The automation teams in older 200 mm chip fabs keep telling us the same thing: people still push wafer pods around on trolleys, because nobody will rebuild the tools for a ceiling track. I want a robot vehicle with an arm that takes a closed pod off a rack or load port and sets it down at the next tool. We'd build 25 a year. The fab's own technicians look after them, so the battery must come out where the vehicle stands, with hand tools.

It stores four SMIF pods, none with its base above 1400 mm, since people lift them off too. A full pod weighs 4.5 kg, and the arm should carry 7 kg at its flange, hand included. The pod's base is 292 x 283 mm. Three 7.6 mm pin sockets in its door span 196 x 160. Each side has a ledge 146 long and 5 thick, 134 above the base. Ports are 900 mm high, with the pod's centre up to 600 mm beyond the vehicle's side. Aisles are 1500 mm wide with ports on both sides, so it must turn round there and correct a few millimetres in any direction. Keep it within 850 x 1150 mm with the arm folded, and under 350 kg. Floor tiles can differ by 5 mm in half a metre. It should do 0.8 m/s, run 3 hours and recharge without anyone's help. The room is ISO class 5 and people share the aisle: ISO 3691-4, stop functions to PL d.

Aim for €80,000 each in parts and labour, and €20,000 of tooling in total. We have machining, sheet metal, welding, coating, woodwork and printing in house, and suppliers for castings, forgings, mouldings, extrusions, rubber, springs, circuit boards and cable sets.

---

## What the pod and the floor ask

A 4.5 kg pod and a 2 kg hand make 6.5 kg; I calculate with the full 7 kg. Its centre of mass lies about 213 mm in front of the wrist centre. The worst arm case is that load on a level, outstretched arm.

A 5 mm tile step under a 460 mm track tilts the vehicle by 5/460 = 0.6°. Over a 292 mm pod base that is 3.2 mm, which the arm must take out before the pins enter.

## Four pods and an arm on one deck

| Question | Option | At the brief's limits | Result |
|---|---|---|---|
| Pods | Row of four | 4 nests of 304 mm = 1216 mm, over 1150 | Out |
| | Stack of four | Top pod at 916 + 3 x 356 = 1984 mm | Out |
| | Two by two, upright | Upper pods at 1272 mm | Chosen |
| Travel | Two driven wheels and castors | Must shuffle to correct sideways | Out |
| | Four steered wheels | Four more drives to buy | Out on price |
| | Four mecanum wheels | Moves any way, turns on the spot | Chosen |
| Arm | SCARA on a lift | 372 mm stroke, cannot correct the 0.6° tilt | Out |
| | Six axes | Corrects tilt | Chosen |

The body is 600 x 860 mm with its deck at 900. Pods stand along the left side and the arm in the rear right corner. In the middle of the right side, the wrist would have to come within 110 mm of the waist axis to serve the rear nest. That is at most 150 mm from the shoulder axis, and these links cannot fold below 159 mm.

## Near nest, far nest and load port

The arm's foot is sunk 255 mm into the deck, which puts the shoulder axis at 1045 mm. A pod on a 900 mm port has the flange axis at 1040, so the arm works almost level there.

The links are 405 and 420 mm, with a 30 mm elbow offset, and span 826 mm. The front upper nest asks for √(551² + 367²) = 662 mm. The rear lower nest folds the elbow to about 153° of its 162°. Hollows inside the upper arm's fork let the forearm roll there.

## Torque at each joint

For J2, the load gives 7 x 9.81 x 1.038 = 71 N m, and the links add an estimated 57 to 60. Rated torque is the lower of the reducer's mean rating and motor x belt x reducer x 0.75.

| Axis | Needed, N m | Motor, belt and reducer ratios | Rated / peak, N m |
|---|---|---|---|
| J1 | Acceleration only | 400 W, 1.5 x 80 | 63 / 137 |
| J2 | 130 | 400 W, 1.4 x 100 | 133 / 233 |
| J3 | 57 | 200 W, 1.25 x 100 | 60 / 110 |
| J4 | 15 | 100 W, 1.33 x 80 | 22 / 43 |
| J5 | 15 | 100 W, 1 x 80 | 19 / 29 |
| J6 | 2 | 60 W, 80 | 7.7 / 16 |

J2's peak plus about 8 N m from its 40 mm offset stays below the 258 N m tilting moment of J1's bearing. The 17 N m left allow about 85 N of sideways push at the shoulder, some 200 mm above it; the arm's acceleration limits must respect that too.

J2's motor and reducer in line would be 114 + 38 = 152 mm long, in a fork 112 wide. At J1 to J5, belts put the motors beside the joints instead; J6 is driven directly. J2, J3 and J5 each have a reducer in one cheek of a fork and a ball bearing on a hollow trunnion in the other. The reducer alone locates the link along the axis.

Strength does not size the forearm. At its motor, 24 N m act on two walls at least 6 mm thick and 62 apart: under 2 MPa. The contents and the casting set its size.

## Keeping four wheels on uneven tiles

The rear axle is fixed, near the arm. The front axle rocks ±1.5°, or 12 mm across the track, against two 380 N/mm rubber buffers 105 mm off centre. A 5 mm step changes each front wheel's load by about 200 N, and opposite steps under the two axles by 400, against an average wheel load of some 700 N. Each wheel has a 48 V, 400 W gear motor of 30 to 1, giving 34 N m.

## Holding the pod by its ledges

Two jaws slide 25 mm each on miniature rails. Their slotted acetal pads carry the ledges and hold them down, with 1.5 mm of play. Open, the pads clear the ledges by 3.4 mm. The Tr6 x 1 screw has a lead angle of 3.3° and locks itself, so a power cut does not drop a pod.

## Clean air, power and people

Two fans draw air through the cabinet and blow it out through H14 filters at 110 m³/h. Even if all 600 W became heat inside, the air would warm by 16 K. Rotary lip seals close J1 to J5 at their reducers.

The battery holds 51.2 V x 42 Ah = 2150 Wh; 3 h at an estimated 600 W takes 1800. An inductive pickup charges it, because sliding contacts would shed particles. Wheels (34 A) and arm (28 A) never run together, which keeps the main fuse at 50 A.

Four scanners watch upright curtains and two sweep the floor. From 0.9 m/s, a 1.5 m/s² ramp stops the vehicle in 0.9²/3 = 0.27 m.

The arm's wires run through the joint centres, in acetal liners at J1 to J4. J6's leads cross J5 in a flat coil. Along the arm, only the hand's lead runs outside; without a slip ring it limits J6 to ±190°.

## How 25 a year are made

The tooling limit rules out dies and moulds for six links and nine covers.

| Pieces | Material | Process and what it asks |
|---|---|---|
| Frame | S235 plate and tube | Laser, saw, weld |
| Axle beams and cheeks | S235 | Saw, mill; dowels set the wheels |
| Panels, doors, hoods | DC01, 1.5 mm | Laser, brake, rolls for the 80 mm corners |
| Deck, nest plates | 5052, 5 and 6 mm | Laser, countersink |
| Posts | 6063 profile | Saw, drill |
| Six arm links | A356 | Sand casting with 1.2° draft; milled seats |
| Arm covers | PA12 | Powder printing; screwed on |
| Trunnions; liners | 6061; acetal | Turning |
| Hand beam, sliders, jaws | 6061 | Milling |

Motors, reducers, bearings, belts, wheels, scanners and electrical units are bought.

## Building and servicing it

The frame is welded, and the axles and battery tray go in from below. Then come the power units and control shelf. The arm is built on the bench and lowered onto its pedestal. The rear deck slides round it by a slot that an insert closes. Nests, hoods and doors follow.

For a battery change, both side doors are unscrewed and lifted off their hooks. The plugs are on the right, and the 24 kg pack slides out left on acetal strips after four M6 screws.

## Check against the brief

| Target | Verdict |
|---|---|
| 25 a year | Met: no hard dies or moulds; the cast links need patterns |
| Four pods, bases below 1400 mm | Met: 1272 mm; by hand they come out toward the deck, as rails close the left side |
| SMIF interfaces | Met: 7 mm pins for 7.6 mm sockets, spanning 196 x 160; 6.5 mm slots for 5 mm ledges |
| 7 kg at the flange | To be tested: J2 has only about 2 % in hand and J3 5 %; both sums must be redone with weighed links |
| 900 mm port, 600 mm out | Met on the arm's side: 40 + 826 + 243 - 200 = 909 mm beyond the scanners at full stretch |
| 1500 mm aisle, any direction | Met: turning circle 1.17 m |
| 850 x 1150 mm | Met: 760 x 1020 over the scanners; with its hand at the front upper nest, the arm stays inside |
| 350 kg | To be weighed: estimate 280 to 300 |
| 5 mm tile steps | Met: 12 mm of travel, against 10 on opposite steps |
| 0.8 m/s | Met: 8.9 rad/s x 0.1015 m = 0.9 |
| 3 h | To be tested: 3.6 h at 600 W when new; below 1800/2150 = 84 % of its capacity the pack must be replaced |
| Charging unaided | Met on the vehicle: inductive pickup; the charging pad in the floor comes on top |
| Battery out in place | Met for tools and length: in mid-aisle, (1500 - 600)/2 = 450 mm for 420 with the handle; lifting 24 kg there must be tried before release |
| ISO class 5 | To be tested: J6 has no lip seal, and the hand's screw and rails run open; any that shed must be enclosed |
| ISO 3691-4, PL d | Missed until the arm's limits against tipping are worked out, then to be assessed; the safety controller, wheel encoders, wheel amplifiers and the arm controller's stop function are bought to PL d, and the last may raise that controller's price |
| €80,000 and €20,000 | Not costed; sand casting, printing, folded sheet and unsteered wheels serve it |

Three hazards stay open. The rocking axle has no lock; the body's weight should hold about 300 N m against J2's 233, to be tested. The arm's sideways push at the shoulder, 1045 mm up, comes on top, and so does the outward pull of a fast swing. Before release the arm controller must limit the arm's speed and acceleration, in stops too, until all this together stays below what the weight holds; the limits are still to be worked out, and may slow the transfers. Until then safety against tipping is missed, and the model has no such limits. If all four wheel brakes drop at speed, 17 N m each would give 4 x 17 / 0.1015 = 670 N: 2.2 m/s² at 300 kg, but 2.4 at 280, where a wheel is estimated to lift. The motors therefore have weaker brakes of 0.38 N m, to be tested: 13 N m at each wheel give 4 x 13 / 0.1015 = 512 N, or 1.8 m/s² at 280 kg. At 300 + 4 x 4.5 = 318 kg, with four full pods, they stop it in 0.9² x 318 / (2 x 512) = 0.25 m once they grip; whether the scanners' fields also cover the way before that must be checked. Near -125° on J5 the camera meets the forearm and the hand's lead bends tighter than it should; with the hand half a turn round on J6, the camera meets it near +125° instead. The arm controller must be set to bar these poses before release, under the pendant too; the model still lets J5 run to ±125°. Up to 90° either way the camera stays clear, 43 mm in front of the wrist centre, where the forearm reaches 38 from its axis. So J5 must never go below -90°, and above 90° only where J6 keeps the camera 5 mm off the forearm.

design.py (build123d, millimetres) builds the pieces and their assembly, and ends with product, the parts list, where each made piece names the folder of its shop programs. Part 1 of 7:

FILE: design.py
"""Cleanroom mobile manipulator for 200 mm wafer pods: mecanum vehicle, four nests, six-axis arm and pod hand."""
import functools
import math
from collections import defaultdict, namedtuple

from build123d import *


# Materials and finishes
STEEL, SHEET, STAINLESS, BRASS = "mild steel S235", "steel DC01", "stainless steel 303", "brass C360"
ALU, ALU_SHEET, ALU_PROFILE, ALU_CAST = "aluminium 6061-T6", "aluminium 5052-H32", "aluminium 6063-T6", "aluminium A356"
NYLON, ACETAL, FOAM = "PA12", "acetal (POM)", "foam"
WHITE, BLUE, GREY, BLACK = "#f4f4f2 paint", "#123f7d paint", "grey paint", "#1c1c1e plastic"

# Screws: thread size to pitch, clearance hole, and head diameter, height and key
# Those of arm, hand and running gear, and all set screws, go in with medium thread locker; the reducers take grade 12.9
PITCH = {2.5: 0.45, 3: 0.5, 4: 0.7, 5: 0.8, 6: 1.0, 8: 1.25, 10: 1.5, 12: 1.75, 16: 1.5}
CLEARANCE = {2.5: 2.9, 2.9: 3.2, 3: 3.4, 4: 4.5, 5: 5.5, 5.5: 6, 6: 6.6, 8: 9, 10: 11, 12: 13.5}
HEADS = {
    "ISO4762": {2.5: (4.5, 2.5, 2), 3: (5.5, 3, 2.5), 4: (7, 4, 3), 5: (8.5, 5, 4), 6: (10, 6, 5), 8: (13, 8, 6), 10: (16, 10, 8), 12: (18, 12, 10)},
    "ISO7380": {3: (5.7, 1.65, 2), 4: (7.6, 2.2, 2.5), 5: (9.5, 2.75, 3)},
    "ISO10642": {3: (6.72, 1.86, 2), 4: (8.96, 2.48, 2.5), 5: (11.2, 3.1, 3)},
    "ISO4026": {3: (3, 0, 1.5), 4: (4, 0, 2)},
    "TAPPING": {2.9: (5.6, 2.2, 2), 5.5: (10.5, 4.5, 4)},
    "PANEL": {4: (18, 2, 3)},
}
SCREW_NAMES = {"ISO4762": "Cap screw", "ISO7380": "Button screw", "ISO10642": "Flush screw", "ISO4026": "Set screw", "TAPPING": "Tapping screw", "PANEL": "Door screw"}
LEAD_IN = 0.5  # chamfer at the mouth of every seat
EDGE_BREAK = 0.3  # on the cut edges of doors, panels, hoods, deck, nest plates and battery tray, which are brushed before bending and coating
DRAFT = 1.2  # degrees, on sand castings
DOWEL_SLOT = (1, 0.02)  # a dowel that only sets the angle enters a slot that is this much longer and wider
Key = namedtuple("Key", "width length sunk")  # parallel keys DIN 6885 A, and the depth of their seat in the shaft

# Body
HALF_WIDTH, HALF_LENGTH, DECK, CORNER, SKIN, SEAM_GAP = 300, 430, 900, 80, 1.5, 0.75
SIDE_SEAM, END_SEAM, BELT_LINE = 211, 158, 728
HEM, DOOR_FLANGE = 35, 14  # lower edge of the covers, where the doors are folded inward
HOOK_PLATE, HOOK_NIB, SIDE_HOOKS, END_HOOKS, DOOR_REST = 3, 1.2, 184, 70, 10  # a door hangs on two hooks while its screws are out
SKIRT_GUARD, GUARD_BAR = (280, 175), 22  # it backs each door below the chassis; the battery passes its window, and its sill takes a toe jack
DECK_PLATE, ARM_OPENING = 5, 168
SLOPE, CONSOLE_BEND, TOWER_TOP = 31.5, 72, -179  # the upright corner ends at x = TOWER_TOP on the deck
LIGHT_HEIGHT = 21
SLOT_WIDTH, SLOT_PITCH, SIDE_SLOT, END_SLOT = 11, 21.5, 146, 190
SIDE_SLOTS, END_SLOTS = [z - k * SLOT_PITCH for z in (874, 787) for k in range(3)], [528 - k * SLOT_PITCH for k in range(6)]
SLAT, SLAT_FOOT, SLAT_ANGLE, SLAT_ROOM = 13, 9, 30, 9  # a slat leans inward behind each slot
DOOR_SCREW_Y, PANEL_SCREW_Y, DOOR_SCREW_X, PANEL_SCREW_X = 197, 221, 116, 176
HIGH_SCREWS, SIDE_SCREWS, END_SCREWS = (879, 750), (713, 240), (690, 240)
FRONT_DECK_SCREWS = [(0, -300), (135, -300), (262, -288), (50, -190), (215, -190), (0, -50), (275, -50)]
REAR_DECK_SCREWS = [(50, 20), (215, 20), (0, 205), (283, 170), (-150, 405), (40, 405)]
INSERT_SCREWS, SLOT_ANGLE = [(283, 338), (215, 412)], 55
AERIAL_AT = (-74, 379)
REAR_STOP_AT = (-250, 388)
RELEASE_AT = (150, 810)  # the button on the rear hood that lifts the brakes while it is held
SCANNER_LEVEL, SCANNER_OUT, SCANNER_HIGH, SCANNER_BACK, SCANNER_R, SIDE_CURTAIN_Y = 611, 80, 105, 61, 56, 286
FLOOR_SCANNER_LEVEL, BRACKET, SCANNER_PORTS, SCANNER_PORT_LEVEL = 70, 4, 24, 11
BRACKET_WIDE, BRACKET_TOP, SCANNER_SCREWS = 80, 56, (50, 60, 8.5)  # the scanner's four threads and the level of the lower two

# Frame
CHASSIS, CHASSIS_PLATE, TOP_PLATE, TUBE, TUBE_WALL = 225, 10, 6, 30, 4
UPRIGHT_Y, UPRIGHT_WIDE, UPRIGHT_X, SHELF, SCANNER_POST = 209, 40, 173, 474, (22, 10)
COLUMN, COLUMN_WALL, COLUMN_AT, CAP_PLATE, PEDESTAL = 140, 4, (180, 295), 10, 25
LACING_BAR, LACING_BARS = 8, [(-1, 520), (1, 520), (-1, 740)]
DECK_WAY, CHASSIS_WAY, WHEEL_WAY, SCANNER_WAY, BATTERY_WAY = 12, 32, (22, 165), (275, 321), (255, 55)

# Running gear
WHEEL_R, HALF_TRACK, HALF_BASE, ROLLERS, ROLLER_R, ROLLER_LENGTH = 101.5, 230, 230, 8, 19, 78
BEAM_HALF, BEAM_WIDE, BEAM_HIGH, BEAM_LEVEL, CHEEK = 160, 70, 35, 177.5, 10
WHEEL_SHAFT, KEY, KEY_MIDDLE, HUB_FROM, HUB_TO = 20, Key(6, 28, 3.5), 85, 68, 102
GEARBOX, GEARBOX_PILOT, GEARBOX_PCD, GEARBOX_NOSE = 58, 60, 70, (56, 66)  # the nose carries its bearings into the middle of the wheel
BEVEL_BOX, BEVEL_REACH, AXLE_TIE = 64, 42, 32  # a bevel stage turns each motor toward its end of the vehicle
LEVER_YOKE, LEVER_HANDLE = (10, 2.5), (6, 68)  # each brake's hand release is reached through the skirt guard, behind the end door
CHEEK_DOWEL, CHEEK_DOWELS = (8, 24), [(-8, -8), (8, 8)]
PIVOT, BUSH, LUG, LUG_GAP, PIN_FLOAT, ROCK, SPACER_X = 16, (20, 25), 10, 0.6, 0.4, 1.5, 70
BUFFER_D, BUFFER_X, BUFFER_SEAT = 40, 105, 7  # 30 long and squeezed to 27, so that both press over the whole swing
ROCKER_STOP, ROCKER_STOP_X = (20, 50, 16), 143
BATTERY, BATTERY_LEVEL, TRAY, PICKUP = (380, 210, 140), 62, 3, (220, 150, 28)
GLIDE, GLIDE_Y, GLIDE_LEVEL = (340, 20, 4), 80, 40  # the battery slides out to the left on two strips, between two more
GLIDE_SCREWS, GLIDE_SUNK = (-150, 0, 150), 0.5
TRAY_LIP, RETAINER, RETAINER_SCREWS = (190, 27), (190, 70, 3), (150, -17, 30)  # its retainer is screwed to the tray's lip; pitch and levels of the screws
CLINCH_NUT, PICKUP_PORTS = (8.7, 11, 4), (-50, -10)

# Posts and nests
POST, POST_HEIGHT, POST_Y, POST_PLUG, PLUG_SUNK, POST_CAP = (75, 35, 6), 500, (-103, 238), 20, 7, 3
RAIL, RAIL_FROM, RAIL_TO, RAIL_LEVELS = (10, 18), -398, 252, (1040, 1391)
GUIDE, GUIDE_LEVEL = (16, 20, 165), 1162
NEST, NEST_PLATE, NEST_LEVELS, NEST_TRAY = (232, 304), 6, (910, 1266), 33
POD_PINS, PIN, PIN_COLLAR, NEST_MIDDLE = [(-130, 0), (66, 80), (66, -80)], (7, 14), (18, 6), (150, -153)
NEST_PINS, NEST_FEET = [(NEST_MIDDLE[0] + x, NEST_MIDDLE[1] + y) for x, y in POD_PINS], [(x, y) for x in (35, 190) for y in (-35, -195)]
NEST_HOLES, NEST_ARM = [(165, -95, 18), (72, -215, 14)], (8, 52, 270)
NEST_DRILLED = [(13, -8, 5), (159, -18, 8), (152, -88, 4), (195, -237, 4)]
BLOCK_AT, BLOCK, STOP, SENSOR, STOP_HOLES = 84, (66, 10, 36), (66, 8, 20), (12, 7, 29), [(7, -4), (7, 4)]
RAMP, RAMP_ANGLE = 4, 30  # on block and stop: they lead in a pod that is set down aside
NEST_DOWEL, POST_DOWELS, NEST_ARM_DOWELS = 6, [(-26, 0), (26, 0)], [(-14, -8), (14, -8)]

# Console: places along the face and up its slope
SCREEN, SCREEN_AT, SCREEN_SCREWS, SCREEN_VESA = (264, 160, 32), (81, 102), (288, 154), 75  # VESA 75
SCREEN_BRACKET, RIB, RIBS_AT = 3, (375, 3, 18), [(33, 16.5), (33, 186.5)]
STOP_AT, KEY_AT, RESET_AT, CONTROL_HOLE, STOP_DISC = (-104, 62), (-101, 116), (-135, 116), 22.3, 60  # IEC 60947-5-1 panel holes

# What the bought drives are sold as
# The arm's motors are the short kind of the 60 and 40 frames, with a tapped face in place of the square flange; flat reducers are named with mean and peak torque
WHEEL_NAME = "mecanum wheel 203 mm, 250 kg, conductive rollers"
WHEEL_DRIVE_NAME = ("servo gear motor 48 V 400 W 1.27 N m, right-angle planetary gearbox 30 to 1 with taper roller wheel bearings for 5 kN, "
                    "0.38 N m spring brake with latching hand release, sin/cos safety encoder PL d")
SERVO_400_NAME, SERVO_200_NAME, SERVO_100_NAME, SERVO_60_NAME = (f"AC servo motor 200 V {rating}, to 6500 rpm, 24 V brake, absolute encoder"
                                                                 for rating in ("400 W 1.27 N m", "200 W 0.64 N m", "100 W 0.32 N m", "60 W 0.19 N m"))
J1_GEAR_NAME, J4_GEAR_NAME = "strain wave reducer, hollow unit 25, 80 to 1, 63 N m, tilting moment 258 N m, bore 29", "strain wave reducer, hollow unit 17, 80 to 1, 22 N m, bore 19"
J2_GEAR_NAME, J3_GEAR_NAME, J5_GEAR_NAME, J6_GEAR_NAME = (f"strain wave reducer with crossed roller bearing, flat unit {size}"
                                                          for size in ("32, 100 to 1, 151 and 233 N m", "25, 100 to 1, 75 and 110 N m", "17, 80 to 1, 19 and 29 N m", "14, 80 to 1, 7.7 and 16 N m"))

# Electric units: width, depth, height
UNITS = {"Arm controller": (430, 100, 425), "Inverter": (280, 140, 90), "Converter": (110, 100, 45), "Wheel amplifier": (130, 100, 55), "Main fuse": (44, 70, 50),
         "Charge fuse": (60, 44, 45), "Main contactor": (60, 70, 75), "Fuse block": (110, 60, 50), "Industrial PC": (170, 130, 60), "Router": (110, 100, 50), "Safety controller": (220, 110, 70)}
SHELF_UNITS = ("Industrial PC", "Router", "Safety controller")
EAR, DUCT, DUCT_SLOT, DUCT_PITCH = 4, (60, 60), 20, 28
POWER_DUCT, SIGNAL_DUCT, SHELF_PLATE, FAN, FAN_LEVEL = 252, 308, 6, (120, 38, 105), 809
FILTER, FAN_PLATE = (170, 152, 60), 2  # each fan drives about 55 m3/h through its cassette, at 200 Pa
BOARD, IO_BOARD, IO_SCREWS, IO_LIFT = 1.6, (130, 100), (120, 90), 8
IO_PORTS = {"in": ("J1", -54, 30), "pc": ("J2", -54, 12), "router": ("J3", -54, -6), "safety": ("J4", -54, -24), "fan 1": ("J5", -42, 42), "fan 2": ("J6", -27, 42),
            **{f"light {k}": (f"J{6 + k}", 15 * k - 22, 42) for k in range(1, 5)}, **{f"nest {k}": (f"J{10 + k}", 20 * k - 44, -41) for k in range(1, 5)}, "bus": ("J15", 52, 0)}
LIGHT_BOARD, LIGHT_BOARD_AT, LIGHT_SCREWS = (66, 24), 56, 56
# Plugs: width and height of the socket's mouth, or its diameter; the contacts stand SOCKET_DEPTH behind it
PLUGS = {"Mini-Fit 2x7": (31, 10), "Micro-Fit 2x4": (13.5, 7.5), "Micro-Fit 2x2": (7.5, 7.5), "JST PHD 6": (8.5, 5.5), "JST PHD 8": (10.5, 5.5), "JST PH 6": (14.5, 5), "RJ45": (14, 13.5), "SB50": (36, 16.5),
         "XT60": (16.5, 9), "XT90": (22, 11), "pluggable 5.08 2": (11, 15.5), "USB-C": (9, 3.5), "C13": (24, 17), "heavy-duty 72": (84, 34), "M23": (23,), "M12 8": (12,), "M12 4": (12,), "SMA": (6.4,), "screw": (24, 8)}
SOCKET_DEPTH, LUG_EYE, TOOTHED_WASHER = 2, 0.8, 0.6

# Arm. A link is drawn from the side: x along it, y up, z along its hinge; the harness runs on +z, the belts on -z
WAIST_AT = (180, 310)
J2_AT, UPPER_ARM, ELBOW_OFFSET, FOREARM, WRIST = (40, 145), 405, 30, 420, 85
J1_ANGLE, J2_ANGLE, J3_ANGLE = -25, 35.5, 74.5
FOOT_DEPTH, FOOT_TOP, FOOT_FLANGE, FOOT_WALL = 255, -76, 12, 7  # below the deck
FOOT_HALF, FOOT_FRONT = 68, -126
FOOT_SOLE = (-72, 72, -148, 86)
FOOT_DOWELS, FOOT_DOWEL = [(0, 77), (0, -137)], 8
FOOT_BOLTS = [(x, y) for x in (-59, 59) for y in (-132, 72)]
WAIST_BOLTS = [(x, y) for x in (-46, 46) for y in (-104, 46)] + [(-56, -45), (56, -45)]
WAIST_PLATE, WAIST_SPACER = 14, 34
FOOT_WINDOW = (-44, 44, -234, -100)  # the J1 belt is tensioned and its motor changed through it
FOOT_CORNER, FOOT_COVER, FOOT_COVER_WALL, FOOT_COVER_SCREWS = 36, (-60, 60, -239.5, -92), 2.5, (36, (-215, -115))  # its screws: angle round the corners, and levels
SOCKET_AT, SOCKET_PLATE, SOCKET_FRONT, SOCKET_BACK = (-65, -29, -195), (122, 64, 4), 27, -6
SOCKET_FLANGE, SOCKET_CUT, SOCKET_SCREWS = (113, 43, 4), (82, 35), (103, 32)  # bulkhead housing of size 16 B, EN 175301-801
COLLAR_D, COLLAR_DEPTH, SHOULDER_FLOOR, SADDLE = 162, 48, -33, 30
SADDLE_OUTSIDE, SADDLE_INSIDE, SADDLE_SCREW_X = [(63, SADDLE), (63, 38), (15.5, 65, 18)], [(47.5, 0), (47.5, 40, 4), (14, 59, 12)], 57.5
# Shoulder contours: z, radius round J2, half width at the deck, front of the waist, back of the waist
SHOULDER_ROWS = [(0, 58.5, 79.5, 62, -56), (20, 58, 76, 61, -55), (40, 57.5, 68, 59, -53.5), (59, 57, 52, 54, -51)]
SHOULDER_COVER_ROWS = [(56, 56.5, 54, 54, -51), (63, 55, 47, 50, -48.5), (69, 52, 38, 44, -45), (74, 47, 28, 35, -39), (77, 40, 18, 24, -31)]
SHOULDER_COVER_SCREWS = [(8, 183), (87, 160), (-37, 75), (46, 56), (-16, 11), (20, 11)]
SHOULDER_BELT_SCREWS = [(-26, 89), (60, 62), (-19, 105), (71, 86)]
ROOT_R, ROOT_HALF, PRONG_R, ELBOW_HALF, ELBOW_R = 56, 38, 47, 46, 45
ROOT_BOSS = (76, 3)  # inside the root's wall, it gives the J2 bearing its shoulder: diameter and height
FOLDED, ROLL_RELIEF = 158, (122, 93, 165, 25)  # with the elbow bent this far, the forearm's corners roll in a hollow inside each prong: diameter, ends along the forearm, and run-out
UPPER_COVER_SCREWS = [(247, 44), (404, 39), (436, -24), (390, -36), (243, -30)]
UPPER_BELT_SCREWS = [(272, 44), (272, -33), (352, 41), (352, -36)]
ARM_LID, ARM_LID_SUNK = (66, 168, -26, 42), 2.5
ARM_LID_SCREWS = [(x, y) for x in (88, 160) for y in (-20, 36)]
ELBOW_BACK, ELBOW_FRONT, ELBOW_CHEEK, ELBOW_BOSS = -23, 97, 28, 39
# Elbow cap sections: x, bottom, top, half width
ELBOW_CAP_ROWS = [(-23, -46, 75, 45), (-35, -45, 64, 41), (-45, -40, 50, 36), (-54, -30, 33, 28), (-60, -15, 14, 14)]
ROLL_SEAT = (-22, 22, 40, 61.5)
ELBOW_DISH = (72, 68, 8)  # the seat of the J3 seal is cast hollow, so that this cheek freezes ahead of the wall that feeds it: mouth, floor and depth
CHIN_AT, CHIN_ANGLE = (50, -29.5), 26.5  # a flat under the elbow
BELT_WINDOW, ELBOW_LID, ELBOW_LID_SCREWS = (36, 40), (54, 47, 1.5), (46, 28)  # the J4 belt is seated and its tension measured through it
ELBOW_CAP_SCREWS = [(0, 69), (0, -38)]
ELBOW_CHEEK_TOP, ELBOW_CAP_LIP, ELBOW_GASKET = 40, -36, (52, 72)
ELBOW_TOP_SCREWS = [(49, 0, 0.5), (72, 0, 0.5), (81, -10, 2.5)]  # x, z and depth of the spot face; they close the threads for the user's equipment
INDEX_PLATE, INDEX_PLATE_AT, INDEX_SCREWS, INDEX_SUNK = (9, 38, 1.5), 106, 28, 1  # the zero mark of J4
FOREARM_START, FOREARM_STEP, FOREARM_CROTCH, FOREARM_HALF, FOREARM_HIGH, FOREARM_R = 98.5, 180, 345, 45, 40, 37
FOREARM_COVER_SCREWS = [(x, y) for x, half in ((188, 31), (310, 31), (378, 30)) for y in (-half, half)]
DRIVER_WAY = 48  # through the forearm's fork, to the screws of J4
LEAD_EXIT, HAND_LEAD = 238, 4.4  # the socket is on the far side of the forearm
TIE_MOUNT, TIE_POST, TIE_POST_AT, FOREARM_POST = 5, 40, 60, (228, -8.5, -33)
WRIST_R, WRIST_HALF, NOSE_D, NOSE_END, NOSE_RING = 35, 29.5, 58, 46, 11
FORK_GAP, COVER_WALL, COVER_SEAT = 1.5, 2, 4
SHOULDER_GAP = ROOT_HALF + FORK_GAP
GASKET, GASKET_GAP, GASKET_WIDE = 3, 2.1, 5  # closed-cell foam, squeezed by 30 %
FLANGE_D, WRIST_BAND = 50, (1.5, 17)
OUTPUT_DOWEL, J4_DOWEL_PCD = (3, 8), 46  # it clocks forearm and tool flange on their reducers
TOOL_PCD, TOOL_SPIGOT, TOOL_RECESS, TOOL_FLANGE, DOWEL = 31.5, 40, 20, 10, 5  # ISO 9409-1-31.5-4-M5

# Servo motors: across flats and corners, lengths of stator, brake and encoder, shaft and its length up to the pulley, pilot, bolt circle
Servo = namedtuple("Servo", "flats corners stator brake encoder shaft reach pilot pcd")
SERVO_400, SERVO_200 = Servo(58, 65, 70, 26, 18, 14, 5.5, 30, 48), Servo(58, 65, 53, 26, 18, 14, 11.5, 30, 48)
SERVO_100, SERVO_60 = Servo(40, 44, 42, 20, 14, 11, 5.5, 20, 32), Servo(36, 38, 37, 18, 11, 8, 5.5, 18, 28)
WHEEL_SERVO, TERMINAL_BOX = SERVO_400._replace(encoder=26), (38, 18, -68, -48)  # the safety encoder is longer; width, height and ends of the socket's box on the stator
WHEEL_PLUG, PHASE_PLUG, SIGNAL_PLUG = "Mini-Fit 2x7", "Micro-Fit 2x2", "JST PHD 6"
SERVO_PORTS = {PHASE_PLUG: 4, SIGNAL_PLUG: -4.5}  # the 200 V phases have a 600 V plug of their own; places from the middle of the brake
WAVE_HUB, LEAD_CHANNEL = 8.5, (7, 3)  # the J6 motor carries its wave generator, and has leads, which lie in a channel while it slides in
MOTOR_PLATE, LARGE_PLATE_D, SMALL_PLATE_D = 4, 83, 62
MOTOR_CUP, MOTOR_CUP_D = 12, 73  # the J2 motor is longer than the shoulder is wide, and stands out in a cup
TAKE_UP, MOTOR_ROOM = 1, 4  # a motor's plate slides this far each way in its slots to tension the belt
ROLL_SLACK = 5  # that of J4 slides this far in, so that the belt passes over the pulley's flange

# Flanged reducers: flange, its thickness and bolt circle, body, seat to output face, output and its bolt circle, input shaft, seal
Reducer = namedtuple("Reducer", "flange thick pcd body length output output_pcd shaft seal")
J2_GEAR, J3_GEAR = Reducer(108, 7, 99, 90, 38, 74, 48, 11, 98), Reducer(85, 8, 78, 70, 26, 58, 38, 11, 78)
J5_GEAR, J6_GEAR = Reducer(64, 5, 58, 51, 15, 43, 27, 8, 57), Reducer(54, 6, 48, 42, 18, 37, 31, 6, 0)
# Hollow reducers: the same, then body behind the seat, seat to input end, bore, shaft, input end and its bolt circle
Hollow = namedtuple("Hollow", "flange thick pcd body length output output_pcd seal depth tail bore shaft end end_pcd")
J1_GEAR, J4_GEAR = Hollow(115, 9, 102, 90, 21, 76, 57, 98, 27.5, 33.5, 29, 35, 42, 35.5), Hollow(84, 7, 74, 64, 20, 54, 40, 70, 28.5, 35.5, 19, 24, 32, 25.5)
J4_SEAT, PILOT, SEAL_WIDTH = 85, 1.5, 2.5
LINER, LINER_HEAD, LINER_COLLAR = 76, 8, 2
# Forks: half width outside, half width of the link between, bearing bore and diameter, its shoulder, trunnion flange, bolt circle and bore
Fork = namedtuple("Fork", "half inner bore bearing shoulder flange pcd way")
J2_FORK, J3_FORK, J5_FORK = Fork(56, ROOT_HALF, 50, 65, 61, 82, 75, 36), Fork(60, ELBOW_HALF, 40, 52, 49, 67, 60, 30), Fork(40, WRIST_HALF, 25, 37, 34, 55, 45, 18)
BEARING_WIDTH, BEARING_FLOAT, TRUNNION_FLANGE = 7, 0.5, 3
FORK_LINER, LINER_PRESS = 2, 0.08  # wall of the liners in the trunnions, and their interference
DRUM, DRUM_SLOT, DRUM_TIE, COIL_LEVEL = (16.5, 13, 48.5), (8, 43), (3, 43.5), 46  # the J5 liner: diameter, bore and top; width and floor of the leads' slot; the tie's hole

# Belts: pitch, width, teeth of the belt, of the motor's pulley and of the reducer's
Belt = namedtuple("Belt", "pitch width teeth motor reducer")
J1_BELT, J2_BELT, J3_BELT, J4_BELT, J5_BELT = Belt(5, 9, 56, 24, 36), Belt(5, 9, 75, 20, 28), Belt(5, 9, 92, 16, 20), Belt(3, 6, 63, 30, 40), Belt(3, 6, 120, 30, 30)
# By pitch: cords above the pulley, depth of tooth, back of the belt, width and bore of the pulley, its key, and the washer that clamps it on the shaft's shoulder
Tooth = namedtuple("Tooth", "cord depth back face bore key washer")
TOOTH = {5: Tooth(0.57, 2.1, 1.1, 12.5, 11, Key(4, 10, 2.5), (4.3, 15)), 3: Tooth(0.38, 1.2, 0.8, 8.5, 8, Key(2, 6, 1.2), (3.2, 12))}
SHAFT_FLAT, RING_WEB, PULLEY_WASHER, SHAFT_SHORT = 0.5, 5, 1.5, 0.3

# Hand, drawn on its beam: x across, y up, z away from the flange
HAND_BEAM, JAW_HALF, JAW, JAW_TOP, JAW_STROKE = (145, -22, 40, 8), 124, 6, -14, 25
JAW_SIDE = [(19, 16, 2), (32, 16, 4), (48, JAW_TOP, 6), (215, JAW_TOP, 2), (215, -28, 4), (150, -52, 20), (60, -62, 20), (19, -62, 12)]
JAW_SCREWS, JAW_DOWEL, JAW_DOWELS = 9, (3, 12), 23  # two dowels set each jaw square on its slider and take the pod's moment
PAD_WIDE, PAD_INSET = 20, 4.6  # the shut pads stand 0.4 off the pod's shell, and centre it
PAD_LONG, PAD_SCREWS = 30, (9, 25)
LEDGE, LEDGE_PLAY, END_PLAY, PAD_LIP, PAD_LEAD_IN, PAD_RELIEF = 5, 1.5, 0.3, 3.6, 2, 4  # each pad's slot takes an end of the pod's ledge
JAW_SENSOR_AT, SENSOR_LENS, JAW_CLIP_AT = (194, -26), -8, (122, -40)
JAW_COVER, JAW_COVER_AT, JAW_COVER_SCREWS = (34, 38, 1.5), (38, -37), (27, 30)
JAW_WINDOWS = [(30, 46, -47, -27), (88, 118, -44, -23), (126, 156, -41, -23)]
HAND_RAIL, HAND_RAIL_AT, CARRIAGE, CARRIAGE_AT, CARRIAGE_TOP, SLIDER = (80, 12, 8), 95, 34.6, 92, 21, 8  # miniature rail 12
SPINDLE_AT, SPINDLE_D, SPINDLE_HALF, SPINDLE_PITCH, NUT = (26, 20), 6, 117, 1, (10, 14)
GEAR_TEETH, GEAR_MODULE, GEAR_WIDTH, GEAR_HUB, BACKLASH = 20, 1, 5, 6, 0.08
BEAM_TIES = (-62, 46)  # holes for cable ties
DRIVE_BLOCK, DRIVE_BLOCKS_AT, GRIP_MOTOR_PCD = 7, (-20, -38.4), 17
POD_BASE, POD_SHELL, POD_AT, POD_BOTTOM, POD_TOP, POD_LEDGE = (292, 283), (226, 224), 158, -140, 72, (58, 204, -6)  # SMIF pod for 200 mm wafers
POD_NAME, GRIP_MOTOR_NAME, SPINDLE_NAME = "SMIF pod for 200 mm wafers", "planetary gear motor 22 mm, 24 V, 400 rpm, 0.07 N m, with driver", "lead screw Tr6 x 1, left and right hand, plain middle, with two nuts"


# ---------------------------------------------------------------- features that many pieces share

CUT, KEEP = Mode.SUBTRACT, Mode.INTERSECT
ON_BASE = (Align.CENTER, Align.CENTER, Align.MIN)
FLIP, TO_X, TO_Y, FROM_X, FROM_Y = Rot(180, 0, 0), Rot(0, 90, 0), Rot(-90, 0, 0), Rot(0, -90, 0), Rot(90, 0, 0)
Screwed = namedtuple("Screwed", "screw seats pattern grip through into sunk deep", defaults=(0, 0))
Bore = namedtuple("Bore", "kind place d depth")
HOLES = defaultdict(list)  # each piece's hole chart


def ring(count, pcd, start=0):
    return spokes(pcd, *(start + 360 * k / count for k in range(count)))


def spokes(pcd, *angles):
    return [(pcd / 2 * math.cos(math.radians(a)), pcd / 2 * math.sin(math.radians(a))) for a in angles]


def grid(width, height):
    return sorted({(i * width / 2, j * height / 2) for i in (-1, 1) for j in (-1, 1)})


def on(body, *places):
    return [(body, place) for place in places]


def each(copies, *shifts):
    return [(body, place * shift) for body, place in copies for shift in shifts]


def outline(*corners):
    """A sketch through corners (x, y) or (x, y, radius)."""
    if sum(a[0] * b[1] - a[1] * b[0] for a, b in zip(corners, corners[1:] + corners[:1])) < 0:
        corners = corners[::-1]
    with BuildSketch() as sketch:
        Polygon(*(c[:2] for c in corners), align=None)
        for x, y, radius in (c for c in corners if len(c) > 2 and c[2]):
            fillet(sketch.vertices().sort_by_distance((x, y, 0))[0], radius)
    return sketch.sketch


def oblong(x0, x1, y0, y1, radius=0):
    return outline((x0, y0, radius), (x1, y0, radius), (x1, y1, radius), (x0, y1, radius))


def centred(width, height, radius=0):
    return oblong(-width / 2, width / 2, -height / 2, height / 2, radius)


def mirrored(half):
    """A sketch through these corners on +x and their mirror images."""
    return outline(*half, *((-c[0], *c[1:]) for c in half[::-1]))


def oval(a, ra, b, rb):
    """A sketch round two circles, as a belt lies round two wheels."""
    a, b = Vector(a), Vector(b)
    way = (b - a).normalized()
    turn = math.degrees(math.acos((ra - rb) / (b - a).length))
    left, right = way.rotate(Axis.Z, turn), way.rotate(Axis.Z, -turn)
    return Face(Wire([Edge.make_line(a + right * ra, b + right * rb), Edge.make_three_point_arc(b + right * rb, b + way * rb, b + left * rb),
                      Edge.make_line(b + left * rb, a + left * ra), Edge.make_three_point_arc(a + left * ra, a - way * ra, a + right * ra)]))


def circle(d, x=0, y=0):
    return Face(Wire.make_circle(d / 2, Plane((x, y, 0))))


def prism(sketch, z0, z1, place=Pos(), mode=Mode.ADD, taper=0):
    extrude(place * Pos(0, 0, z0) * sketch, amount=z1 - z0, taper=taper, mode=mode)


def block(x0, x1, y0, y1, z0, z1, mode=Mode.ADD):
    with Locations(((x0 + x1) / 2, (y0 + y1) / 2, (z0 + z1) / 2)):
        Box(abs(x1 - x0), abs(y1 - y0), abs(z1 - z0), mode=mode)


def disc(d, z0, z1, *places, mode=Mode.ADD):
    with Locations(*(places or [Pos()])), Locations((0, 0, min(z0, z1))):
        Cylinder(d / 2, abs(z1 - z0), align=ON_BASE, mode=mode)


def turned(*profile, place=Pos(), mode=Mode.ADD):
    """Revolves corners (diameter, z) or (diameter, z, radius) about z."""
    sketch = outline(*((c[0] / 2, *c[1:]) for c in profile))
    revolve(place * FROM_Y * sketch, Axis(place.position, Plane(place).z_dir), mode=mode)


def slab(sketch, half, edge=0):
    """A body drafted both ways from its parting at z = 0, with rounded rims."""
    with BuildPart() as part:
        extrude(sketch, amount=half, taper=DRAFT)
        if edge:
            fillet(part.faces().sort_by(Axis.Z)[-1].edges(), edge)
        mirror(about=Plane.XY)
    return part.part


def cushion(sketch, height, edge):
    """A body on z = 0 with a rounded upper rim."""
    with BuildPart() as part:
        extrude(sketch, amount=height)
        fillet(part.faces().sort_by(Axis.Z)[-1].edges(), edge)
    return part.part


def holes(name, kind, d, depth, *places, blind=False):
    """Holes down from each place, entered in the piece's chart: drill, ream, tap, sink (90 degrees), pocket or seat (bored, with a lead-in)."""
    places = [p if isinstance(p, Location) else Pos(*p) for p in places]
    HOLES[name] += [Bore(kind, place, d, depth) for place in places]
    wall = [(d, 0), (d, -depth)]
    if kind == "tap":
        wall += [(d - PITCH[d], -depth), (d - PITCH[d], -depth - 2 * PITCH[d])]
    elif kind == "sink":
        wall = [(d, 0), (d - 2 * depth, -depth)]
    elif kind == "seat":
        wall = [(d + 2 * LEAD_IN, 0), (d, -LEAD_IN), (d, -depth)]
    elif blind:  # the drill's point stays below the reamer
        wall += [(d - 0.2, -depth)]
    section = Face(Wire.make_polygon([(w / 2, 0, z) for w, z in [(0, 0), *wall, (0, wall[-1][1] - 0.3 * d * blind)]]))
    with Locations(*places):
        add(Solid.revolve(section, 360, Axis.Z), mode=CUT)


def dowel_slot(d, at, other):
    """It points at the other dowel or the pilot, so that it holds the angle and leaves their distance free."""
    with BuildSketch() as slot:
        with Locations(at):
            SlotOverall(d + DOWEL_SLOT[0], d + DOWEL_SLOT[1], rotation=math.degrees(math.atan2(other[1] - at[1], other[0] - at[0])))
    return slot.sketch


def screw_size(screw):
    standard, size = screw.split()
    return (standard, *map(float, size.lstrip("M").split("x")))


def screw_name(screw):
    return f"{SCREW_NAMES[screw.split()[0]]} {screw.split()[1]}"


def screw_places(joint):
    return each(joint.seats, *(Pos(*point) for point in joint.pattern))


def screw_holes(name, part):
    """The clearance holes, counterbores and threads that the screwed joints ask of this piece."""
    box = part.part.bounding_box()

    def meeting(joint, start, end):
        found = {}
        for _, copy in COPIES[name]:
            for _, seat in screw_places(joint):
                place = copy.inverse() * seat
                a, b = (place * Pos(0, 0, -start - 0.1)).position, (place * Pos(0, 0, 0.1 - end)).position
                if all(min(u, v) < high and max(u, v) > low for u, v, low, high in zip(a, b, box.min, box.max)):
                    found[tuple(round(v + 0.001, 1) for v in a)] = place
        return list(found.values())

    for joint in SCREWED.values():
        standard, d, length = screw_size(joint.screw)
        head = HEADS[standard][d][0]
        if name in joint.through and (places := meeting(joint, 0, joint.grip)):
            holes(name, "drill", CLEARANCE[d], joint.grip + joint.sunk, *(p * Pos(0, 0, joint.sunk) for p in places))
            if joint.sunk:
                holes(name, "pocket", math.ceil(head + 0.4), joint.sunk, *(p * Pos(0, 0, joint.sunk) for p in places))
            if standard == "ISO10642" and (places := meeting(joint, 0, 1)):
                holes(name, "sink", head, (head - CLEARANCE[d]) / 2, *places)
        if name in (joint.into if isinstance(joint.into, tuple) else [joint.into]) and (places := meeting(joint, joint.grip, length)):
            mouths = [p * Pos(0, 0, -joint.grip) for p in places]
            if standard == "TAPPING":
                holes(name, "drill", round(0.8 * d, 1), length - joint.grip + 1, *mouths)
            else:
                holes(name, "tap", d, joint.deep or math.ceil(length - joint.grip + 1.5 * PITCH[d]), *mouths)


def roller_place(k, hand):
    return Rot(0, 0, 360 * k / ROLLERS) * Pos(WHEEL_R - ROLLER_R, 0) * Rot(45 * hand, 0, 0)


def both_ends(place):
    return on("chassis", *(end * place for end in BOTH_ENDS))


def pairs(x, levels):
    return [(side * x, z) for side in (-1, 1) for z in levels]


def panel_row(unit, level, *entries, back=False):
    """Sockets side by side on a unit's front, at the pitch of the duct's slots."""
    face = Rot(0, 0, 180 * back) * Pos(0, -UNITS[unit][1] / 2, level) * FROM_Y
    return {label: (plug, face * Pos((k - (len(entries) - 1) / 2) * DUCT_PITCH, 0)) for k, (label, plug) in enumerate(entries)}


def centres(belt):
    """The distance between the pulleys at which the belt is taut."""
    free = belt.pitch * (belt.teeth - (belt.motor + belt.reducer) / 2) / 4
    step = belt.pitch * (belt.reducer - belt.motor) / (2 * math.pi)
    return free + math.sqrt(free ** 2 - step ** 2 / 2)


def belt_side(motor, axis, half):
    """A motor's face on the belt side of a link, its x toward the axis that it drives."""
    return Pos(*motor, -half) * Rot(0, 0, math.degrees(math.atan2(axis[1] - motor[1], axis[0] - motor[0]))) * FLIP


def seen_from(place, direction):
    return (place.inverse() * Pos(place.position + Vector(direction))).position


def pulley_key_seat(pitch):
    tooth = TOOTH[pitch]
    return key_seat(tooth.key, tooth.bore, tooth.face / 2)


def key_seat(key, shaft, middle):
    return Pos(shaft / 2 - key.sunk, 0, middle) * TO_X


def key_outline(key):
    return oval(((key.width - key.length) / 2, 0), key.width / 2, ((key.length - key.width) / 2, 0), key.width / 2)


def keyway(key, bore, z0, z1):
    block(0, bore / 2 - key.sunk + key.width + 0.3, -key.width / 2, key.width / 2, z0, z1, CUT)


# Frames of the body
BOTH_ENDS = (Pos(), Rot(0, 0, 180))
INNER_X, INNER_Y, FRAME_TOP, UNDER = HALF_WIDTH - SKIN, HALF_LENGTH - SKIN, DECK - DECK_PLATE, CHASSIS - CHASSIS_PLATE
CAP_LEVEL, RAIL_LEVEL, BEARER_Y = DECK - FOOT_DEPTH - PEDESTAL - CAP_PLATE, END_SCREWS[0], UPRIGHT_Y - (UPRIGHT_WIDE + TUBE) / 2
CONSOLE = Pos(0, -HALF_LENGTH, BELT_LINE) * Rot(90 - SLOPE, 0, 0)
LEFT_FACE, FRONT_FACE = Pos(-HALF_WIDTH, 0) * Rot(0, 0, -90) * FROM_Y, Pos(0, -HALF_LENGTH) * FROM_Y
TOWER_EDGE = Pos(-END_SEAM, 0, BELT_LINE) * Rot(0, math.degrees(math.atan2(TOWER_TOP + END_SEAM, DECK - BELT_LINE)), 0)
CORNERS = [Pos(i * (HALF_WIDTH - CORNER), j * (HALF_LENGTH - CORNER)) * Rot(0, 0, a) for i, j, a in ((-1, -1, 225), (1, 1, 45), (-1, 1, 135), (1, -1, 315))]
# Each curtain scanner turns its blind back to the nearest corner
CURTAINS = [*(end * FRONT_FACE * Pos(TUBE / 2 - UPRIGHT_X + SCANNER_BACK, SCANNER_LEVEL) for end in BOTH_ENDS),
            LEFT_FACE * Pos(-SIDE_CURTAIN_Y, SCANNER_LEVEL), BOTH_ENDS[1] * LEFT_FACE * Pos(SIDE_CURTAIN_Y, SCANNER_LEVEL) * BOTH_ENDS[1]]
CURTAIN_SCANNERS = on("chassis", *(place * Pos(0, 0, SCANNER_OUT - SCANNER_HIGH) for place in CURTAINS))
FLOOR_SCANNERS = on("chassis", *(corner * Pos(120, 0, FLOOR_SCANNER_LEVEL) for corner in CORNERS[:2]))
DECK_SLOT = Pos(*WAIST_AT) * Rot(0, 0, SLOT_ANGLE)
CORNER_PANELS = ["Front left panel", "Rear right panel", "Rear left panel", "Front right panel"]
AXLES = on("rocker", Pos(0, -HALF_BASE, BEAM_LEVEL)) + on("chassis", Pos(0, HALF_BASE, BEAM_LEVEL))
AXLE_GAP = UNDER - BEAM_LEVEL - BEAM_HIGH / 2
WHEELS = ["front right wheel", "front left wheel", "rear right wheel", "rear left wheel"]
DRIVES = each(AXLES, *(Pos(side * BEAM_HALF, 0, WHEEL_R - BEAM_LEVEL) * Rot(0, 0, side * 90) * FROM_Y for side in (1, -1)))
SHAFTS = [(wheel, place) for wheel, (_, place) in zip(WHEELS, DRIVES)]
BEVEL_TURNS = [Rot(0, 0, turn) for turn in (180, 0, 0, 180)]
WHEEL_MOTORS = [(body, place * turn * Pos(BEVEL_REACH, 0, -GEARBOX - BEVEL_BOX / 2) * FROM_X * turn) for (body, place), turn in zip(DRIVES, BEVEL_TURNS)]
WHEEL_SOCKET = Pos(0, (WHEEL_SERVO.flats + TERMINAL_BOX[1]) / 2, TERMINAL_BOX[3])
# Each roller on the floor lies square to the line from the vehicle's middle, so that the four make a diamond and turn it with a lever of 325
HUBS, HANDS = each(SHAFTS, Pos(0, 0, HALF_TRACK - BEAM_HALF)), (-1, 1, 1, -1)
BEAM_ENDS = each(DRIVES, Pos(0, BEAM_LEVEL - WHEEL_R))
CHEEK_DOWEL_HOLES = [(x, y + BEAM_LEVEL - WHEEL_R) for x, y in CHEEK_DOWELS]
HOOK_LEVEL = RAIL_LEVEL + TUBE / 2
TRAY_END = Pos(-BATTERY[0] / 2, 0, BATTERY_LEVEL) * Rot(0, 0, -90) * FROM_Y
DOOR_HOOKS = [hook for face, x in ((LEFT_FACE, SIDE_HOOKS), (FRONT_FACE, END_HOOKS)) for hook in each(both_ends(face), *(Pos(*p, -SKIN) for p in pairs(x, [HOOK_LEVEL])))]
STOP_BUTTONS, RELEASE = on("chassis", CONSOLE * Pos(*STOP_AT), Pos(*REAR_STOP_AT, DECK)), BOTH_ENDS[1] * FRONT_FACE * Pos(*RELEASE_AT)
POSTS = on("chassis", *(Pos(POST[0] / 2 - HALF_WIDTH, y, DECK) for y in POST_Y))
LOW_NESTS, HIGH_NESTS = (on("chassis", *(Pos(-HALF_WIDTH, y - POST[1] / 2 - 1, z) for y in POST_Y)) for z in NEST_LEVELS)
NESTS, NEST_LIFT = LOW_NESTS + HIGH_NESTS, NEST_LEVELS[0] - NEST_PLATE - DECK
DECK_WAYS = [tuple(place.position)[:2] for _, place in POSTS + each(LOW_NESTS, Pos(BLOCK_AT, SENSOR[1] / 2 - BLOCK[1]))]
CHASSIS_WAYS = [*grid(2 * WHEEL_WAY[0], 2 * WHEEL_WAY[1]), *((side * SCANNER_WAY[0], side * SCANNER_WAY[1]) for side in (-1, 1)), BATTERY_WAY]
POST_WAY = Pos(25, -POST[1] / 2, NEST_LEVELS[1] - 22 - DECK) * FROM_Y
UNDER_NESTS = each(NESTS, Pos(0, 0, -NEST_PLATE) * FLIP)
NEST_ARMS = each(HIGH_NESTS, Pos((NEST_ARM[0] + NEST_ARM[1]) / 2, 1 - NEST_ARM[2] / 2, -NEST_PLATE - 16))
ARM_DOWEL_SEATS = [Pos(x, NEST_ARM[2] / 2, z) * TO_Y for x, z in NEST_ARM_DOWELS]

# Sockets of the bought units: plug and mouth
DC, BUS, WIDE_BUS, NET, ARM_PLUG = "pluggable 5.08 2", "Micro-Fit 2x2", "Micro-Fit 2x4", "RJ45", "heavy-duty 72"
SOCKETS = {
    "Battery": {label: (plug, Pos(BATTERY[0] / 2, y, 66) * TO_X) for label, plug, y in (("out", "SB50", 50), ("data", "M12 4", 12), ("charger", "M12 4", -22), ("charge", "SB50", -60))},
    "Charging pickup": {label: (plug, Pos(PICKUP[0] / 2, y, z) * TO_X * Rot(0, 0, 90)) for label, plug, y, z in zip(("out", "control"), ("SB50", "M12 4"), PICKUP_PORTS, (15, 20))},
    "Charge fuse": {"pack": ("screw", Pos(-15, -22, 25) * FROM_Y), "service": ("SB50", Pos(17, -22, 24) * FROM_Y * Rot(0, 0, 90)), "pickup": ("screw", Pos(15, -8, 45))},
    "Main fuse": panel_row("Main fuse", 30, ("out", "screw")) | panel_row("Main fuse", 30, ("in", "screw"), back=True) | {"controls": (DC, Pos(-22, -13, 32) * FROM_X * Rot(0, 0, 90))},
    "Main contactor": panel_row("Main contactor", 30, ("out", "screw")) | panel_row("Main contactor", 30, ("in", "screw"), back=True) | {"coil": (BUS, Pos(0, 0, 75))},
    "Fuse block": panel_row("Fuse block", 30, ("inverter", "XT90"), ("front", "XT60"), ("rear", "XT60"), ("spare", DC)) | {"in": ("screw", Pos(0, 10, 50))},
    "Inverter": panel_row("Inverter", 30, ("in", "XT90")) | {"out": ("C13", Pos(-100, 30, 90))},
    "Converter": panel_row("Converter", 30, ("in", DC)) | {"out": (DC, Pos(20, 20, 45)), "key": (BUS, Pos(-35, -25, 45))},
    "Wheel amplifier": panel_row("Wheel amplifier", 30, ("left", WHEEL_PLUG), ("in", "XT60"), ("right", WHEEL_PLUG)) | {"control": (NET, Pos(0, -20, 55)), "speed": (WIDE_BUS, Pos(-35, -20, 55))},
    "Arm controller": {label: (plug, Pos(x, 0, 425)) for label, plug, x in (("mains", "C13", -170), ("stop", BUS, -60), ("net", NET, -25), ("arm", ARM_PLUG, 60), ("pendant", "M23", 180))},
    "Industrial PC": panel_row("Industrial PC", 30, ("battery", BUS), ("screen", "USB-C"), ("in", DC), ("net", NET), ("bus", BUS), ("service", NET)),
    "Router": panel_row("Router", 30, ("pc", NET), ("arm", NET), ("safety", NET), ("in", DC)) | panel_row("Router", 12, ("scanner 5", NET), ("scanner 6", NET)) | {"aerial": ("SMA", Pos(30, 0, 50))},
    "Safety controller": panel_row("Safety controller", 20, ("in", DC), *((f"scanner {k}", WIDE_BUS) for k in (2, 4, 6, 3, 1, 5)))
    | panel_row("Safety controller", 48, ("net", NET), ("rear", NET), ("front", NET), ("rear stop", BUS), ("arm", BUS), ("reset", BUS), ("stop", BUS)) | {"release": (BUS, Pos(-84, -30, 70))}
    | panel_row("Safety controller", 40, ("rear speed", WIDE_BUS), ("front speed", WIDE_BUS), ("contactor", BUS), back=True),
    "Scanner": {"side": ("M12 8", Pos(-35, 3 - SCANNER_R, SCANNER_PORT_LEVEL) * FROM_Y),
                **{label: (plug, Pos(-SCANNER_BACK, side * SCANNER_PORTS / 2, SCANNER_PORT_LEVEL) * FROM_X) for label, plug, side in (("rear", "M12 8", -1), ("net", "M12 4", 1))}},
    "Screen": {"in": ("USB-C", Pos(-60, -62, 1.5 - SCREEN[2]) * FLIP)},
    **{name: {"io": ("M12 4", Pos(0, 0, -30) * FLIP)} for name in ("Stop button body", "Key switch", "Reset button", "Release button")},
    "Aerial": {"in": ("SMA", Pos(0, 0, -18) * FLIP)},
    "Lead socket": {"outside": ("M12 8", Pos(0, 0, 3) * Rot(0, 0, 90)), "inside": ("JST PHD 8", Pos(0, 0, -7) * FLIP)},
}
ON_SHELF, FACE_RIGHT, FACE_LEFT = SHELF + SHELF_PLATE, Rot(0, 0, 90), Rot(0, 0, -90)
FANS = both_ends(LEFT_FACE * Pos(0, FAN_LEVEL, -SKIN - FILTER[2]))
IO_PLACE, INVERTER_AT = Pos(175, 128, ON_SHELF + IO_LIFT), Pos(-185, -84, CHASSIS) * FACE_RIGHT
EARTH_POINTS = [INVERTER_AT * Pos(110, -50, UNITS["Inverter"][2]), INVERTER_AT * Pos(110, -140)]  # on the inverter's case and on the frame
NECK_THREAD = {"male": True, "d": 22, "pitch": 1, "from": [0, 0, -0.5], "to": [0, 0, -30]}

# Frames of the arm
LARGE_PLATE_SCREWS, SMALL_PLATE_SCREWS, ROLL_PLATE_SCREWS = spokes(76, 65, 140, -140, -65), ring(4, 55, 45), [(67, -10), (67, 10)]
CUP_SCREWS = spokes(84, 45, 150, -150, -45)
FOOT = Pos(*WAIST_AT, DECK)
LINK1 = FOOT * Rot(0, 0, J1_ANGLE) * FROM_Y
LINK2 = LINK1 * Pos(*J2_AT) * Rot(0, 0, 90 - J2_ANGLE)
LINK3 = LINK2 * Pos(UPPER_ARM, 0) * Rot(0, 0, -J3_ANGLE)
TOOL_WAY = seen_from(LINK3, (1, 0, 0))
J4_ANGLE, J5_ANGLE = math.degrees(math.atan2(TOOL_WAY.Z, TOOL_WAY.Y)), math.degrees(math.acos(TOOL_WAY.X))
LINK4 = LINK3 * Pos(0, ELBOW_OFFSET) * Rot(J4_ANGLE, 0, 0)
LINK5 = LINK4 * Pos(FOREARM, 0) * Rot(0, 0, J5_ANGLE)
TOOL_UP = seen_from(LINK5, (0, 0, 1))
J6_ANGLE = math.degrees(math.atan2(-TOOL_UP.Y, TOOL_UP.Z))
HAND = LINK5 * Pos(WRIST, 0) * Rot(J6_ANGLE, 0, 0)

BEAM = HAND * TO_X * Rot(0, 0, 90)

J2_MOTOR_AT = (0, J2_AT[1] - math.sqrt(centres(J2_BELT) ** 2 - J2_AT[0] ** 2))
J3_MOTOR_AT = (UPPER_ARM - math.sqrt(centres(J3_BELT) ** 2 - 8 ** 2), 8)
J5_MOTOR_AT = (FOREARM - centres(J5_BELT), 0)
J1_MOTOR = FOOT * Pos(0, -centres(J1_BELT), FOOT_TOP - WAIST_SPACER - MOTOR_PLATE) * Rot(0, 0, 90)
J2_MOTOR = LINK1 * belt_side(J2_MOTOR_AT, J2_AT, J2_FORK.half + MOTOR_CUP)
J3_MOTOR = LINK2 * belt_side(J3_MOTOR_AT, (UPPER_ARM, 0), J3_FORK.half)
J4_MOTOR = LINK3 * Pos(ELBOW_BOSS - MOTOR_PLATE, ELBOW_OFFSET - centres(J4_BELT)) * TO_X * Rot(0, 0, 90)
J5_MOTOR = LINK4 * belt_side(J5_MOTOR_AT, (FOREARM, 0), J5_FORK.half)
J6_MOTOR = LINK5 * Pos(NOSE_END, 0) * TO_X * Rot(0, 0, 90)
J1_SEAT_AT = FOOT * Pos(0, 0, FOOT_TOP + WAIST_PLATE)
J2_SEAT_AT, J3_SEAT_AT, J5_SEAT_AT = LINK1 * Pos(*J2_AT, -J2_FORK.half) * FLIP, LINK2 * Pos(UPPER_ARM, 0, -J3_FORK.half) * FLIP, LINK4 * Pos(FOREARM, 0, -J5_FORK.half) * FLIP
J4_SEAT_AT, J6_SEAT_AT = LINK3 * Pos(J4_SEAT, ELBOW_OFFSET) * TO_X, LINK5 * Pos(WRIST - TOOL_FLANGE - J6_GEAR.length, 0) * FROM_X
SOCKET_FACE = Pos(*SOCKET_AT) * FROM_X * Rot(0, 0, 90)
J2_TRUNNION, J3_TRUNNION = LINK1 * Pos(*J2_AT, J2_FORK.half) * FLIP, LINK2 * Pos(UPPER_ARM, 0, J3_FORK.half) * FLIP

MOTORS_400, MOTORS_200 = on("chassis", J1_MOTOR) + on("shoulder", J2_MOTOR * Rot(0, 0, 155)), on("upper arm", J3_MOTOR * Rot(0, 0, 90))
MOTORS_100, MOTORS_60 = on("elbow", J4_MOTOR * Rot(0, 0, -90)) + on("forearm", J5_MOTOR * Rot(0, 0, 90)), on("wrist", J6_MOTOR)
FOOT_SIDE = FOOT * Pos(FOOT_HALF - FOOT_WALL, 0, -FOOT_DEPTH - 3) * Rot(0, -DRAFT, 0)
FOOT_COVER_SEATS = [FOOT * Pos(side * (FOOT_HALF - FOOT_CORNER), FOOT_FRONT + FOOT_CORNER, -FOOT_DEPTH) * Rot(0, 0, side * FOOT_COVER_SCREWS[0]) * Pos(0, -FOOT_CORNER) * Rot(90 - DRAFT, 0, 0)
                    * Pos(0, FOOT_DEPTH + z, COVER_WALL) for side in (-1, 1) for z in FOOT_COVER_SCREWS[1]]
TIES = {"foot": ("chassis", FOOT_SIDE * Pos(0, 5, 63) * FROM_X),
        "tub": ("shoulder", LINK1 * Pos(-36, SHOULDER_FLOOR, 30) * TO_Y * Rot(0, 0, -135)), "cheek": ("shoulder", LINK1 * Pos(14, 85, J2_FORK.half) * Rot(0, 0, 60)),
        "root": ("upper arm", LINK2 * Pos(112, 8, 7 - ROOT_HALF)), "prong": ("upper arm", LINK2 * Pos(300, 6, J3_FORK.half)),
        "fork": ("forearm", LINK4 * Pos(364, 15, J5_FORK.half)), "hand": ("hand", BEAM * Pos(30, 34) * FLIP),
        **{wheel: ("chassis", Pos(x, end * WHEEL_WAY[1] + 27.5, CHASSIS) * FACE_LEFT) for wheel, x, end in zip(WHEELS, (16, -16, 22, -22), (-1, -1, 1, 1))},
        **{f"{wheel} axle": copy for wheel, copy in zip(WHEELS, each(AXLES, *(Pos(x, 0, -BEAM_HIGH / 2) * FACE_LEFT * FLIP for x in (AXLE_TIE, -AXLE_TIE))))},
        **{f"{axle} speed {k}": ("chassis", Pos(x, BEARER_Y + y, SHELF - TUBE) * FLIP) for axle, y, places in (("front", -6, (200, 50, -100)), ("rear", 6, (170, 70))) for k, x in enumerate(places, 1)},
        **{label: ("chassis", Pos(172, y, BATTERY_LEVEL - TRAY) * FLIP) for label, y in (("charging", PICKUP_PORTS[0]), ("charger control", PICKUP_PORTS[1]))}}
OUTPUT_DOWELS = {"J4": LINK4 * Pos(J4_SEAT + J4_GEAR.length, 0) * TO_X * Pos(*spokes(J4_DOWEL_PCD, 22.5)[0]), "J6": HAND * TO_X * Pos(J6_GEAR.output_pcd / 2, 0, -TOOL_FLANGE)}
INDEX_SEAT = Pos(INDEX_PLATE_AT, INDEX_SUNK - FOREARM_HIGH) * FROM_Y
CHIN_LINE = Pos(*CHIN_AT) * Rot(0, 0, CHIN_ANGLE)
CHIN = CHIN_LINE * FROM_Y
SADDLE_SCREWS = [Pos(side * SADDLE_SCREW_X, SADDLE + COVER_SEAT, z) * TO_Y for side, z in ((-1, -14), (-1, 14), (1, 0))]
LEAD_SOCKET = LINK4 * Pos(LEAD_EXIT, FOREARM_HIGH - 2) * TO_Y
# Keyed pulleys by the body that turns them
PULLEYS = {f"{j} motor": motor * Pos(0, 0, servo.reach) for j, motor, servo in (("J1", J1_MOTOR, SERVO_400), ("J2", J2_MOTOR, SERVO_400), ("J3", J3_MOTOR, SERVO_200), ("J4", J4_MOTOR, SERVO_100), ("J5", J5_MOTOR, SERVO_100))}
PULLEYS |= {"J2 input": J2_SEAT_AT * Pos(0, 0, MOTOR_CUP + SERVO_400.reach), "J3 input": J3_SEAT_AT * Pos(0, 0, SERVO_200.reach), "J5 input": J5_SEAT_AT * Pos(0, 0, SERVO_100.reach)}
KEYED = {"Large": ["J1 motor", "J2 motor", "J2 input", "J3 motor", "J3 input"], "Small": ["J4 motor", "J5 motor", "J5 input"]}
LARGE_PULLEYS, SMALL_PULLEYS = ([(body, PULLEYS[body]) for body in bodies] for bodies in KEYED.values())

# Frames of the hand
JAWS = (("left jaw", 1), ("right jaw", -1))
SPINDLE = BEAM * Pos(0, *SPINDLE_AT) * FROM_X
GRIP_MOTOR = SPINDLE * Pos(0, GEAR_TEETH * GEAR_MODULE, -DRIVE_BLOCKS_AT[0])
GEARS = on("grip motor", GRIP_MOTOR * Pos(0, 0, DRIVE_BLOCK + 0.2)) + on("spindle", SPINDLE * Pos(0, 0, DRIVE_BLOCK + 0.2 - DRIVE_BLOCKS_AT[0]) * Rot(0, 0, 180 / GEAR_TEETH))
JAW_PLANES = [(jaw, HAND * Pos(0, side * (JAW_HALF + JAW / 2)) * FROM_Y) for jaw, side in JAWS]
JAW_FACES = [(jaw, HAND * Pos(0, side * (JAW_HALF + JAW)) * Rot(-90 * side, 0, 0)) for jaw, side in JAWS]
JAW_ROOTS = each(JAW_FACES, Pos(CARRIAGE_TOP + SLIDER / 2, 0))
JAW_DOWEL_HOLES = [(CARRIAGE_TOP + SLIDER / 2, y) for _, y in grid(0, JAW_DOWELS)]
JAW_STOPS = [(-CARRIAGE_AT + (CARRIAGE + DOWEL) / 2, -10), (-CARRIAGE_AT - JAW_STROKE - (CARRIAGE + DOWEL) / 2, -10)]
PAD_SEATS = [Pos(x, JAW_TOP) * TO_Y * end for x, end in zip(POD_LEDGE, BOTH_ENDS)]
POD, CLIP_BORE = HAND * Pos(POD_AT, 0, POD_BOTTOM), Pos(15, 0, 2.5) * TO_Y
SOCKETS["Hand box"] = {"arm": ("M12 8", Pos(10, 42, 12) * TO_Y * FACE_RIGHT), "motor": ("JST PH 6", Pos(-15, 42, 11) * TO_Y * FACE_RIGHT),
                       **{label: ("JST PH 6", Pos(25, y, 11) * TO_X) for label, y in (("right", 10), ("left", -6), ("camera", -24))}}

# Each piece's copies: the body that carries it, and its place
COPIES = {
    "Chassis plate": on("chassis", Pos(0, 0, UNDER)),
    "Side upright": on("chassis", *(Pos(x, y, CHASSIS) * Rot(0, 0, 180 * (x > 0)) for x, y in grid(2 * INNER_X - TUBE, 2 * UPRIGHT_Y))),
    "End upright": on("chassis", *(Pos(x, y, CHASSIS + TUBE) * Rot(0, 0, 180 * (y > 0)) for x, y in grid(2 * UPRIGHT_X, 2 * INNER_Y - TUBE))),
    "End rail": each(both_ends(Pos(-UPRIGHT_X - TUBE / 2, TUBE / 2 - INNER_Y)), *(Pos(0, 0, z) * TO_X for z in END_SCREWS)),
    "Shelf bearer": both_ends(Pos(5 - INNER_X, -BEARER_Y, SHELF - TUBE / 2) * TO_X),
    "Lacing bar": on("chassis", *(Pos(TUBE - INNER_X, end * UPRIGHT_Y, z) * TO_X for end, z in LACING_BARS)),
    "Scanner post": on("chassis", *(Pos(side * (INNER_X - TUBE + SCANNER_POST[0] / 2), SIDE_CURTAIN_Y + SCANNER_BACK + SCANNER_POST[1] / 2, (CHASSIS + FRAME_TOP - TOP_PLATE) / 2) * end for side, end in zip((-1, 1), BOTH_ENDS))),
    "Column": on("chassis", Pos(*COLUMN_AT, CHASSIS)),
    "Column cap": on("chassis", Pos(0, 0, CAP_LEVEL)),
    "Top plate": on("chassis", Pos(0, 0, FRAME_TOP - TOP_PLATE)),
    "Deck grommet": on("chassis", *(Pos(*p, FRAME_TOP - TOP_PLATE) for p in DECK_WAYS)),
    "Post grommet": each(POSTS, POST_WAY * FLIP),
    "Chassis grommet": on("chassis", *(Pos(*p, UNDER) for p in CHASSIS_WAYS)),
    "Rocker lug": on("chassis", *(AXLES[0][1] * end * Pos(0, -BEAM_WIDE / 2 - LUG_GAP) * FROM_Y for end in BOTH_ENDS)),
    "Rocker stop": on("chassis", *(Pos(x, -HALF_BASE, UNDER - ROCKER_STOP[2] / 2) for x in (-ROCKER_STOP_X, ROCKER_STOP_X))),
    "Skirt guard": each(both_ends(LEFT_FACE) + both_ends(FRONT_FACE), Pos(0, UNDER, -SKIN - 0.5 - CHASSIS_PLATE)),
    "Door rest": each(DOOR_HOOKS[:4], Pos(0, -DOOR_REST / 2, -TUBE / 2)),
    "Pedestal": on("chassis", Pos(*WAIST_AT, CAP_LEVEL + CAP_PLATE)),
    "Rocker beam": AXLES[:1],
    "Rear beam": AXLES[1:],
    "Axle spacer": each(AXLES[1:], *(Pos(x, 0, (BEAM_HIGH + AXLE_GAP) / 2) for x in (-SPACER_X, SPACER_X))),
    "Axle cheek": DRIVES,
    "Cheek dowel": each(BEAM_ENDS, *(Pos(*p, CHEEK - CHEEK_DOWEL[1]) for p in CHEEK_DOWELS)),
    "Rocker pin": on("chassis", AXLES[0][1] * Pos(0, -BEAM_WIDE / 2 - LUG_GAP - LUG) * TO_Y),
    "Rocker bush": each(AXLES[:1], *(end * Pos(0, -BEAM_WIDE / 2 - 0.3) * TO_Y for end in BOTH_ENDS)),
    "Rocker buffer": on("chassis", *(Pos(x, -HALF_BASE, UNDER) * FLIP for x in (-BUFFER_X, BUFFER_X))),
    "End washer": each(SHAFTS, Pos(0, 0, HUB_TO)) + on("chassis", AXLES[0][1] * Pos(0, BEAM_WIDE / 2 + LUG_GAP + LUG + PIN_FLOAT) * TO_Y),
    "Wheel gearbox": [(body, place * turn) for (body, place), turn in zip(DRIVES, BEVEL_TURNS)],
    "Wheel motor": WHEEL_MOTORS,
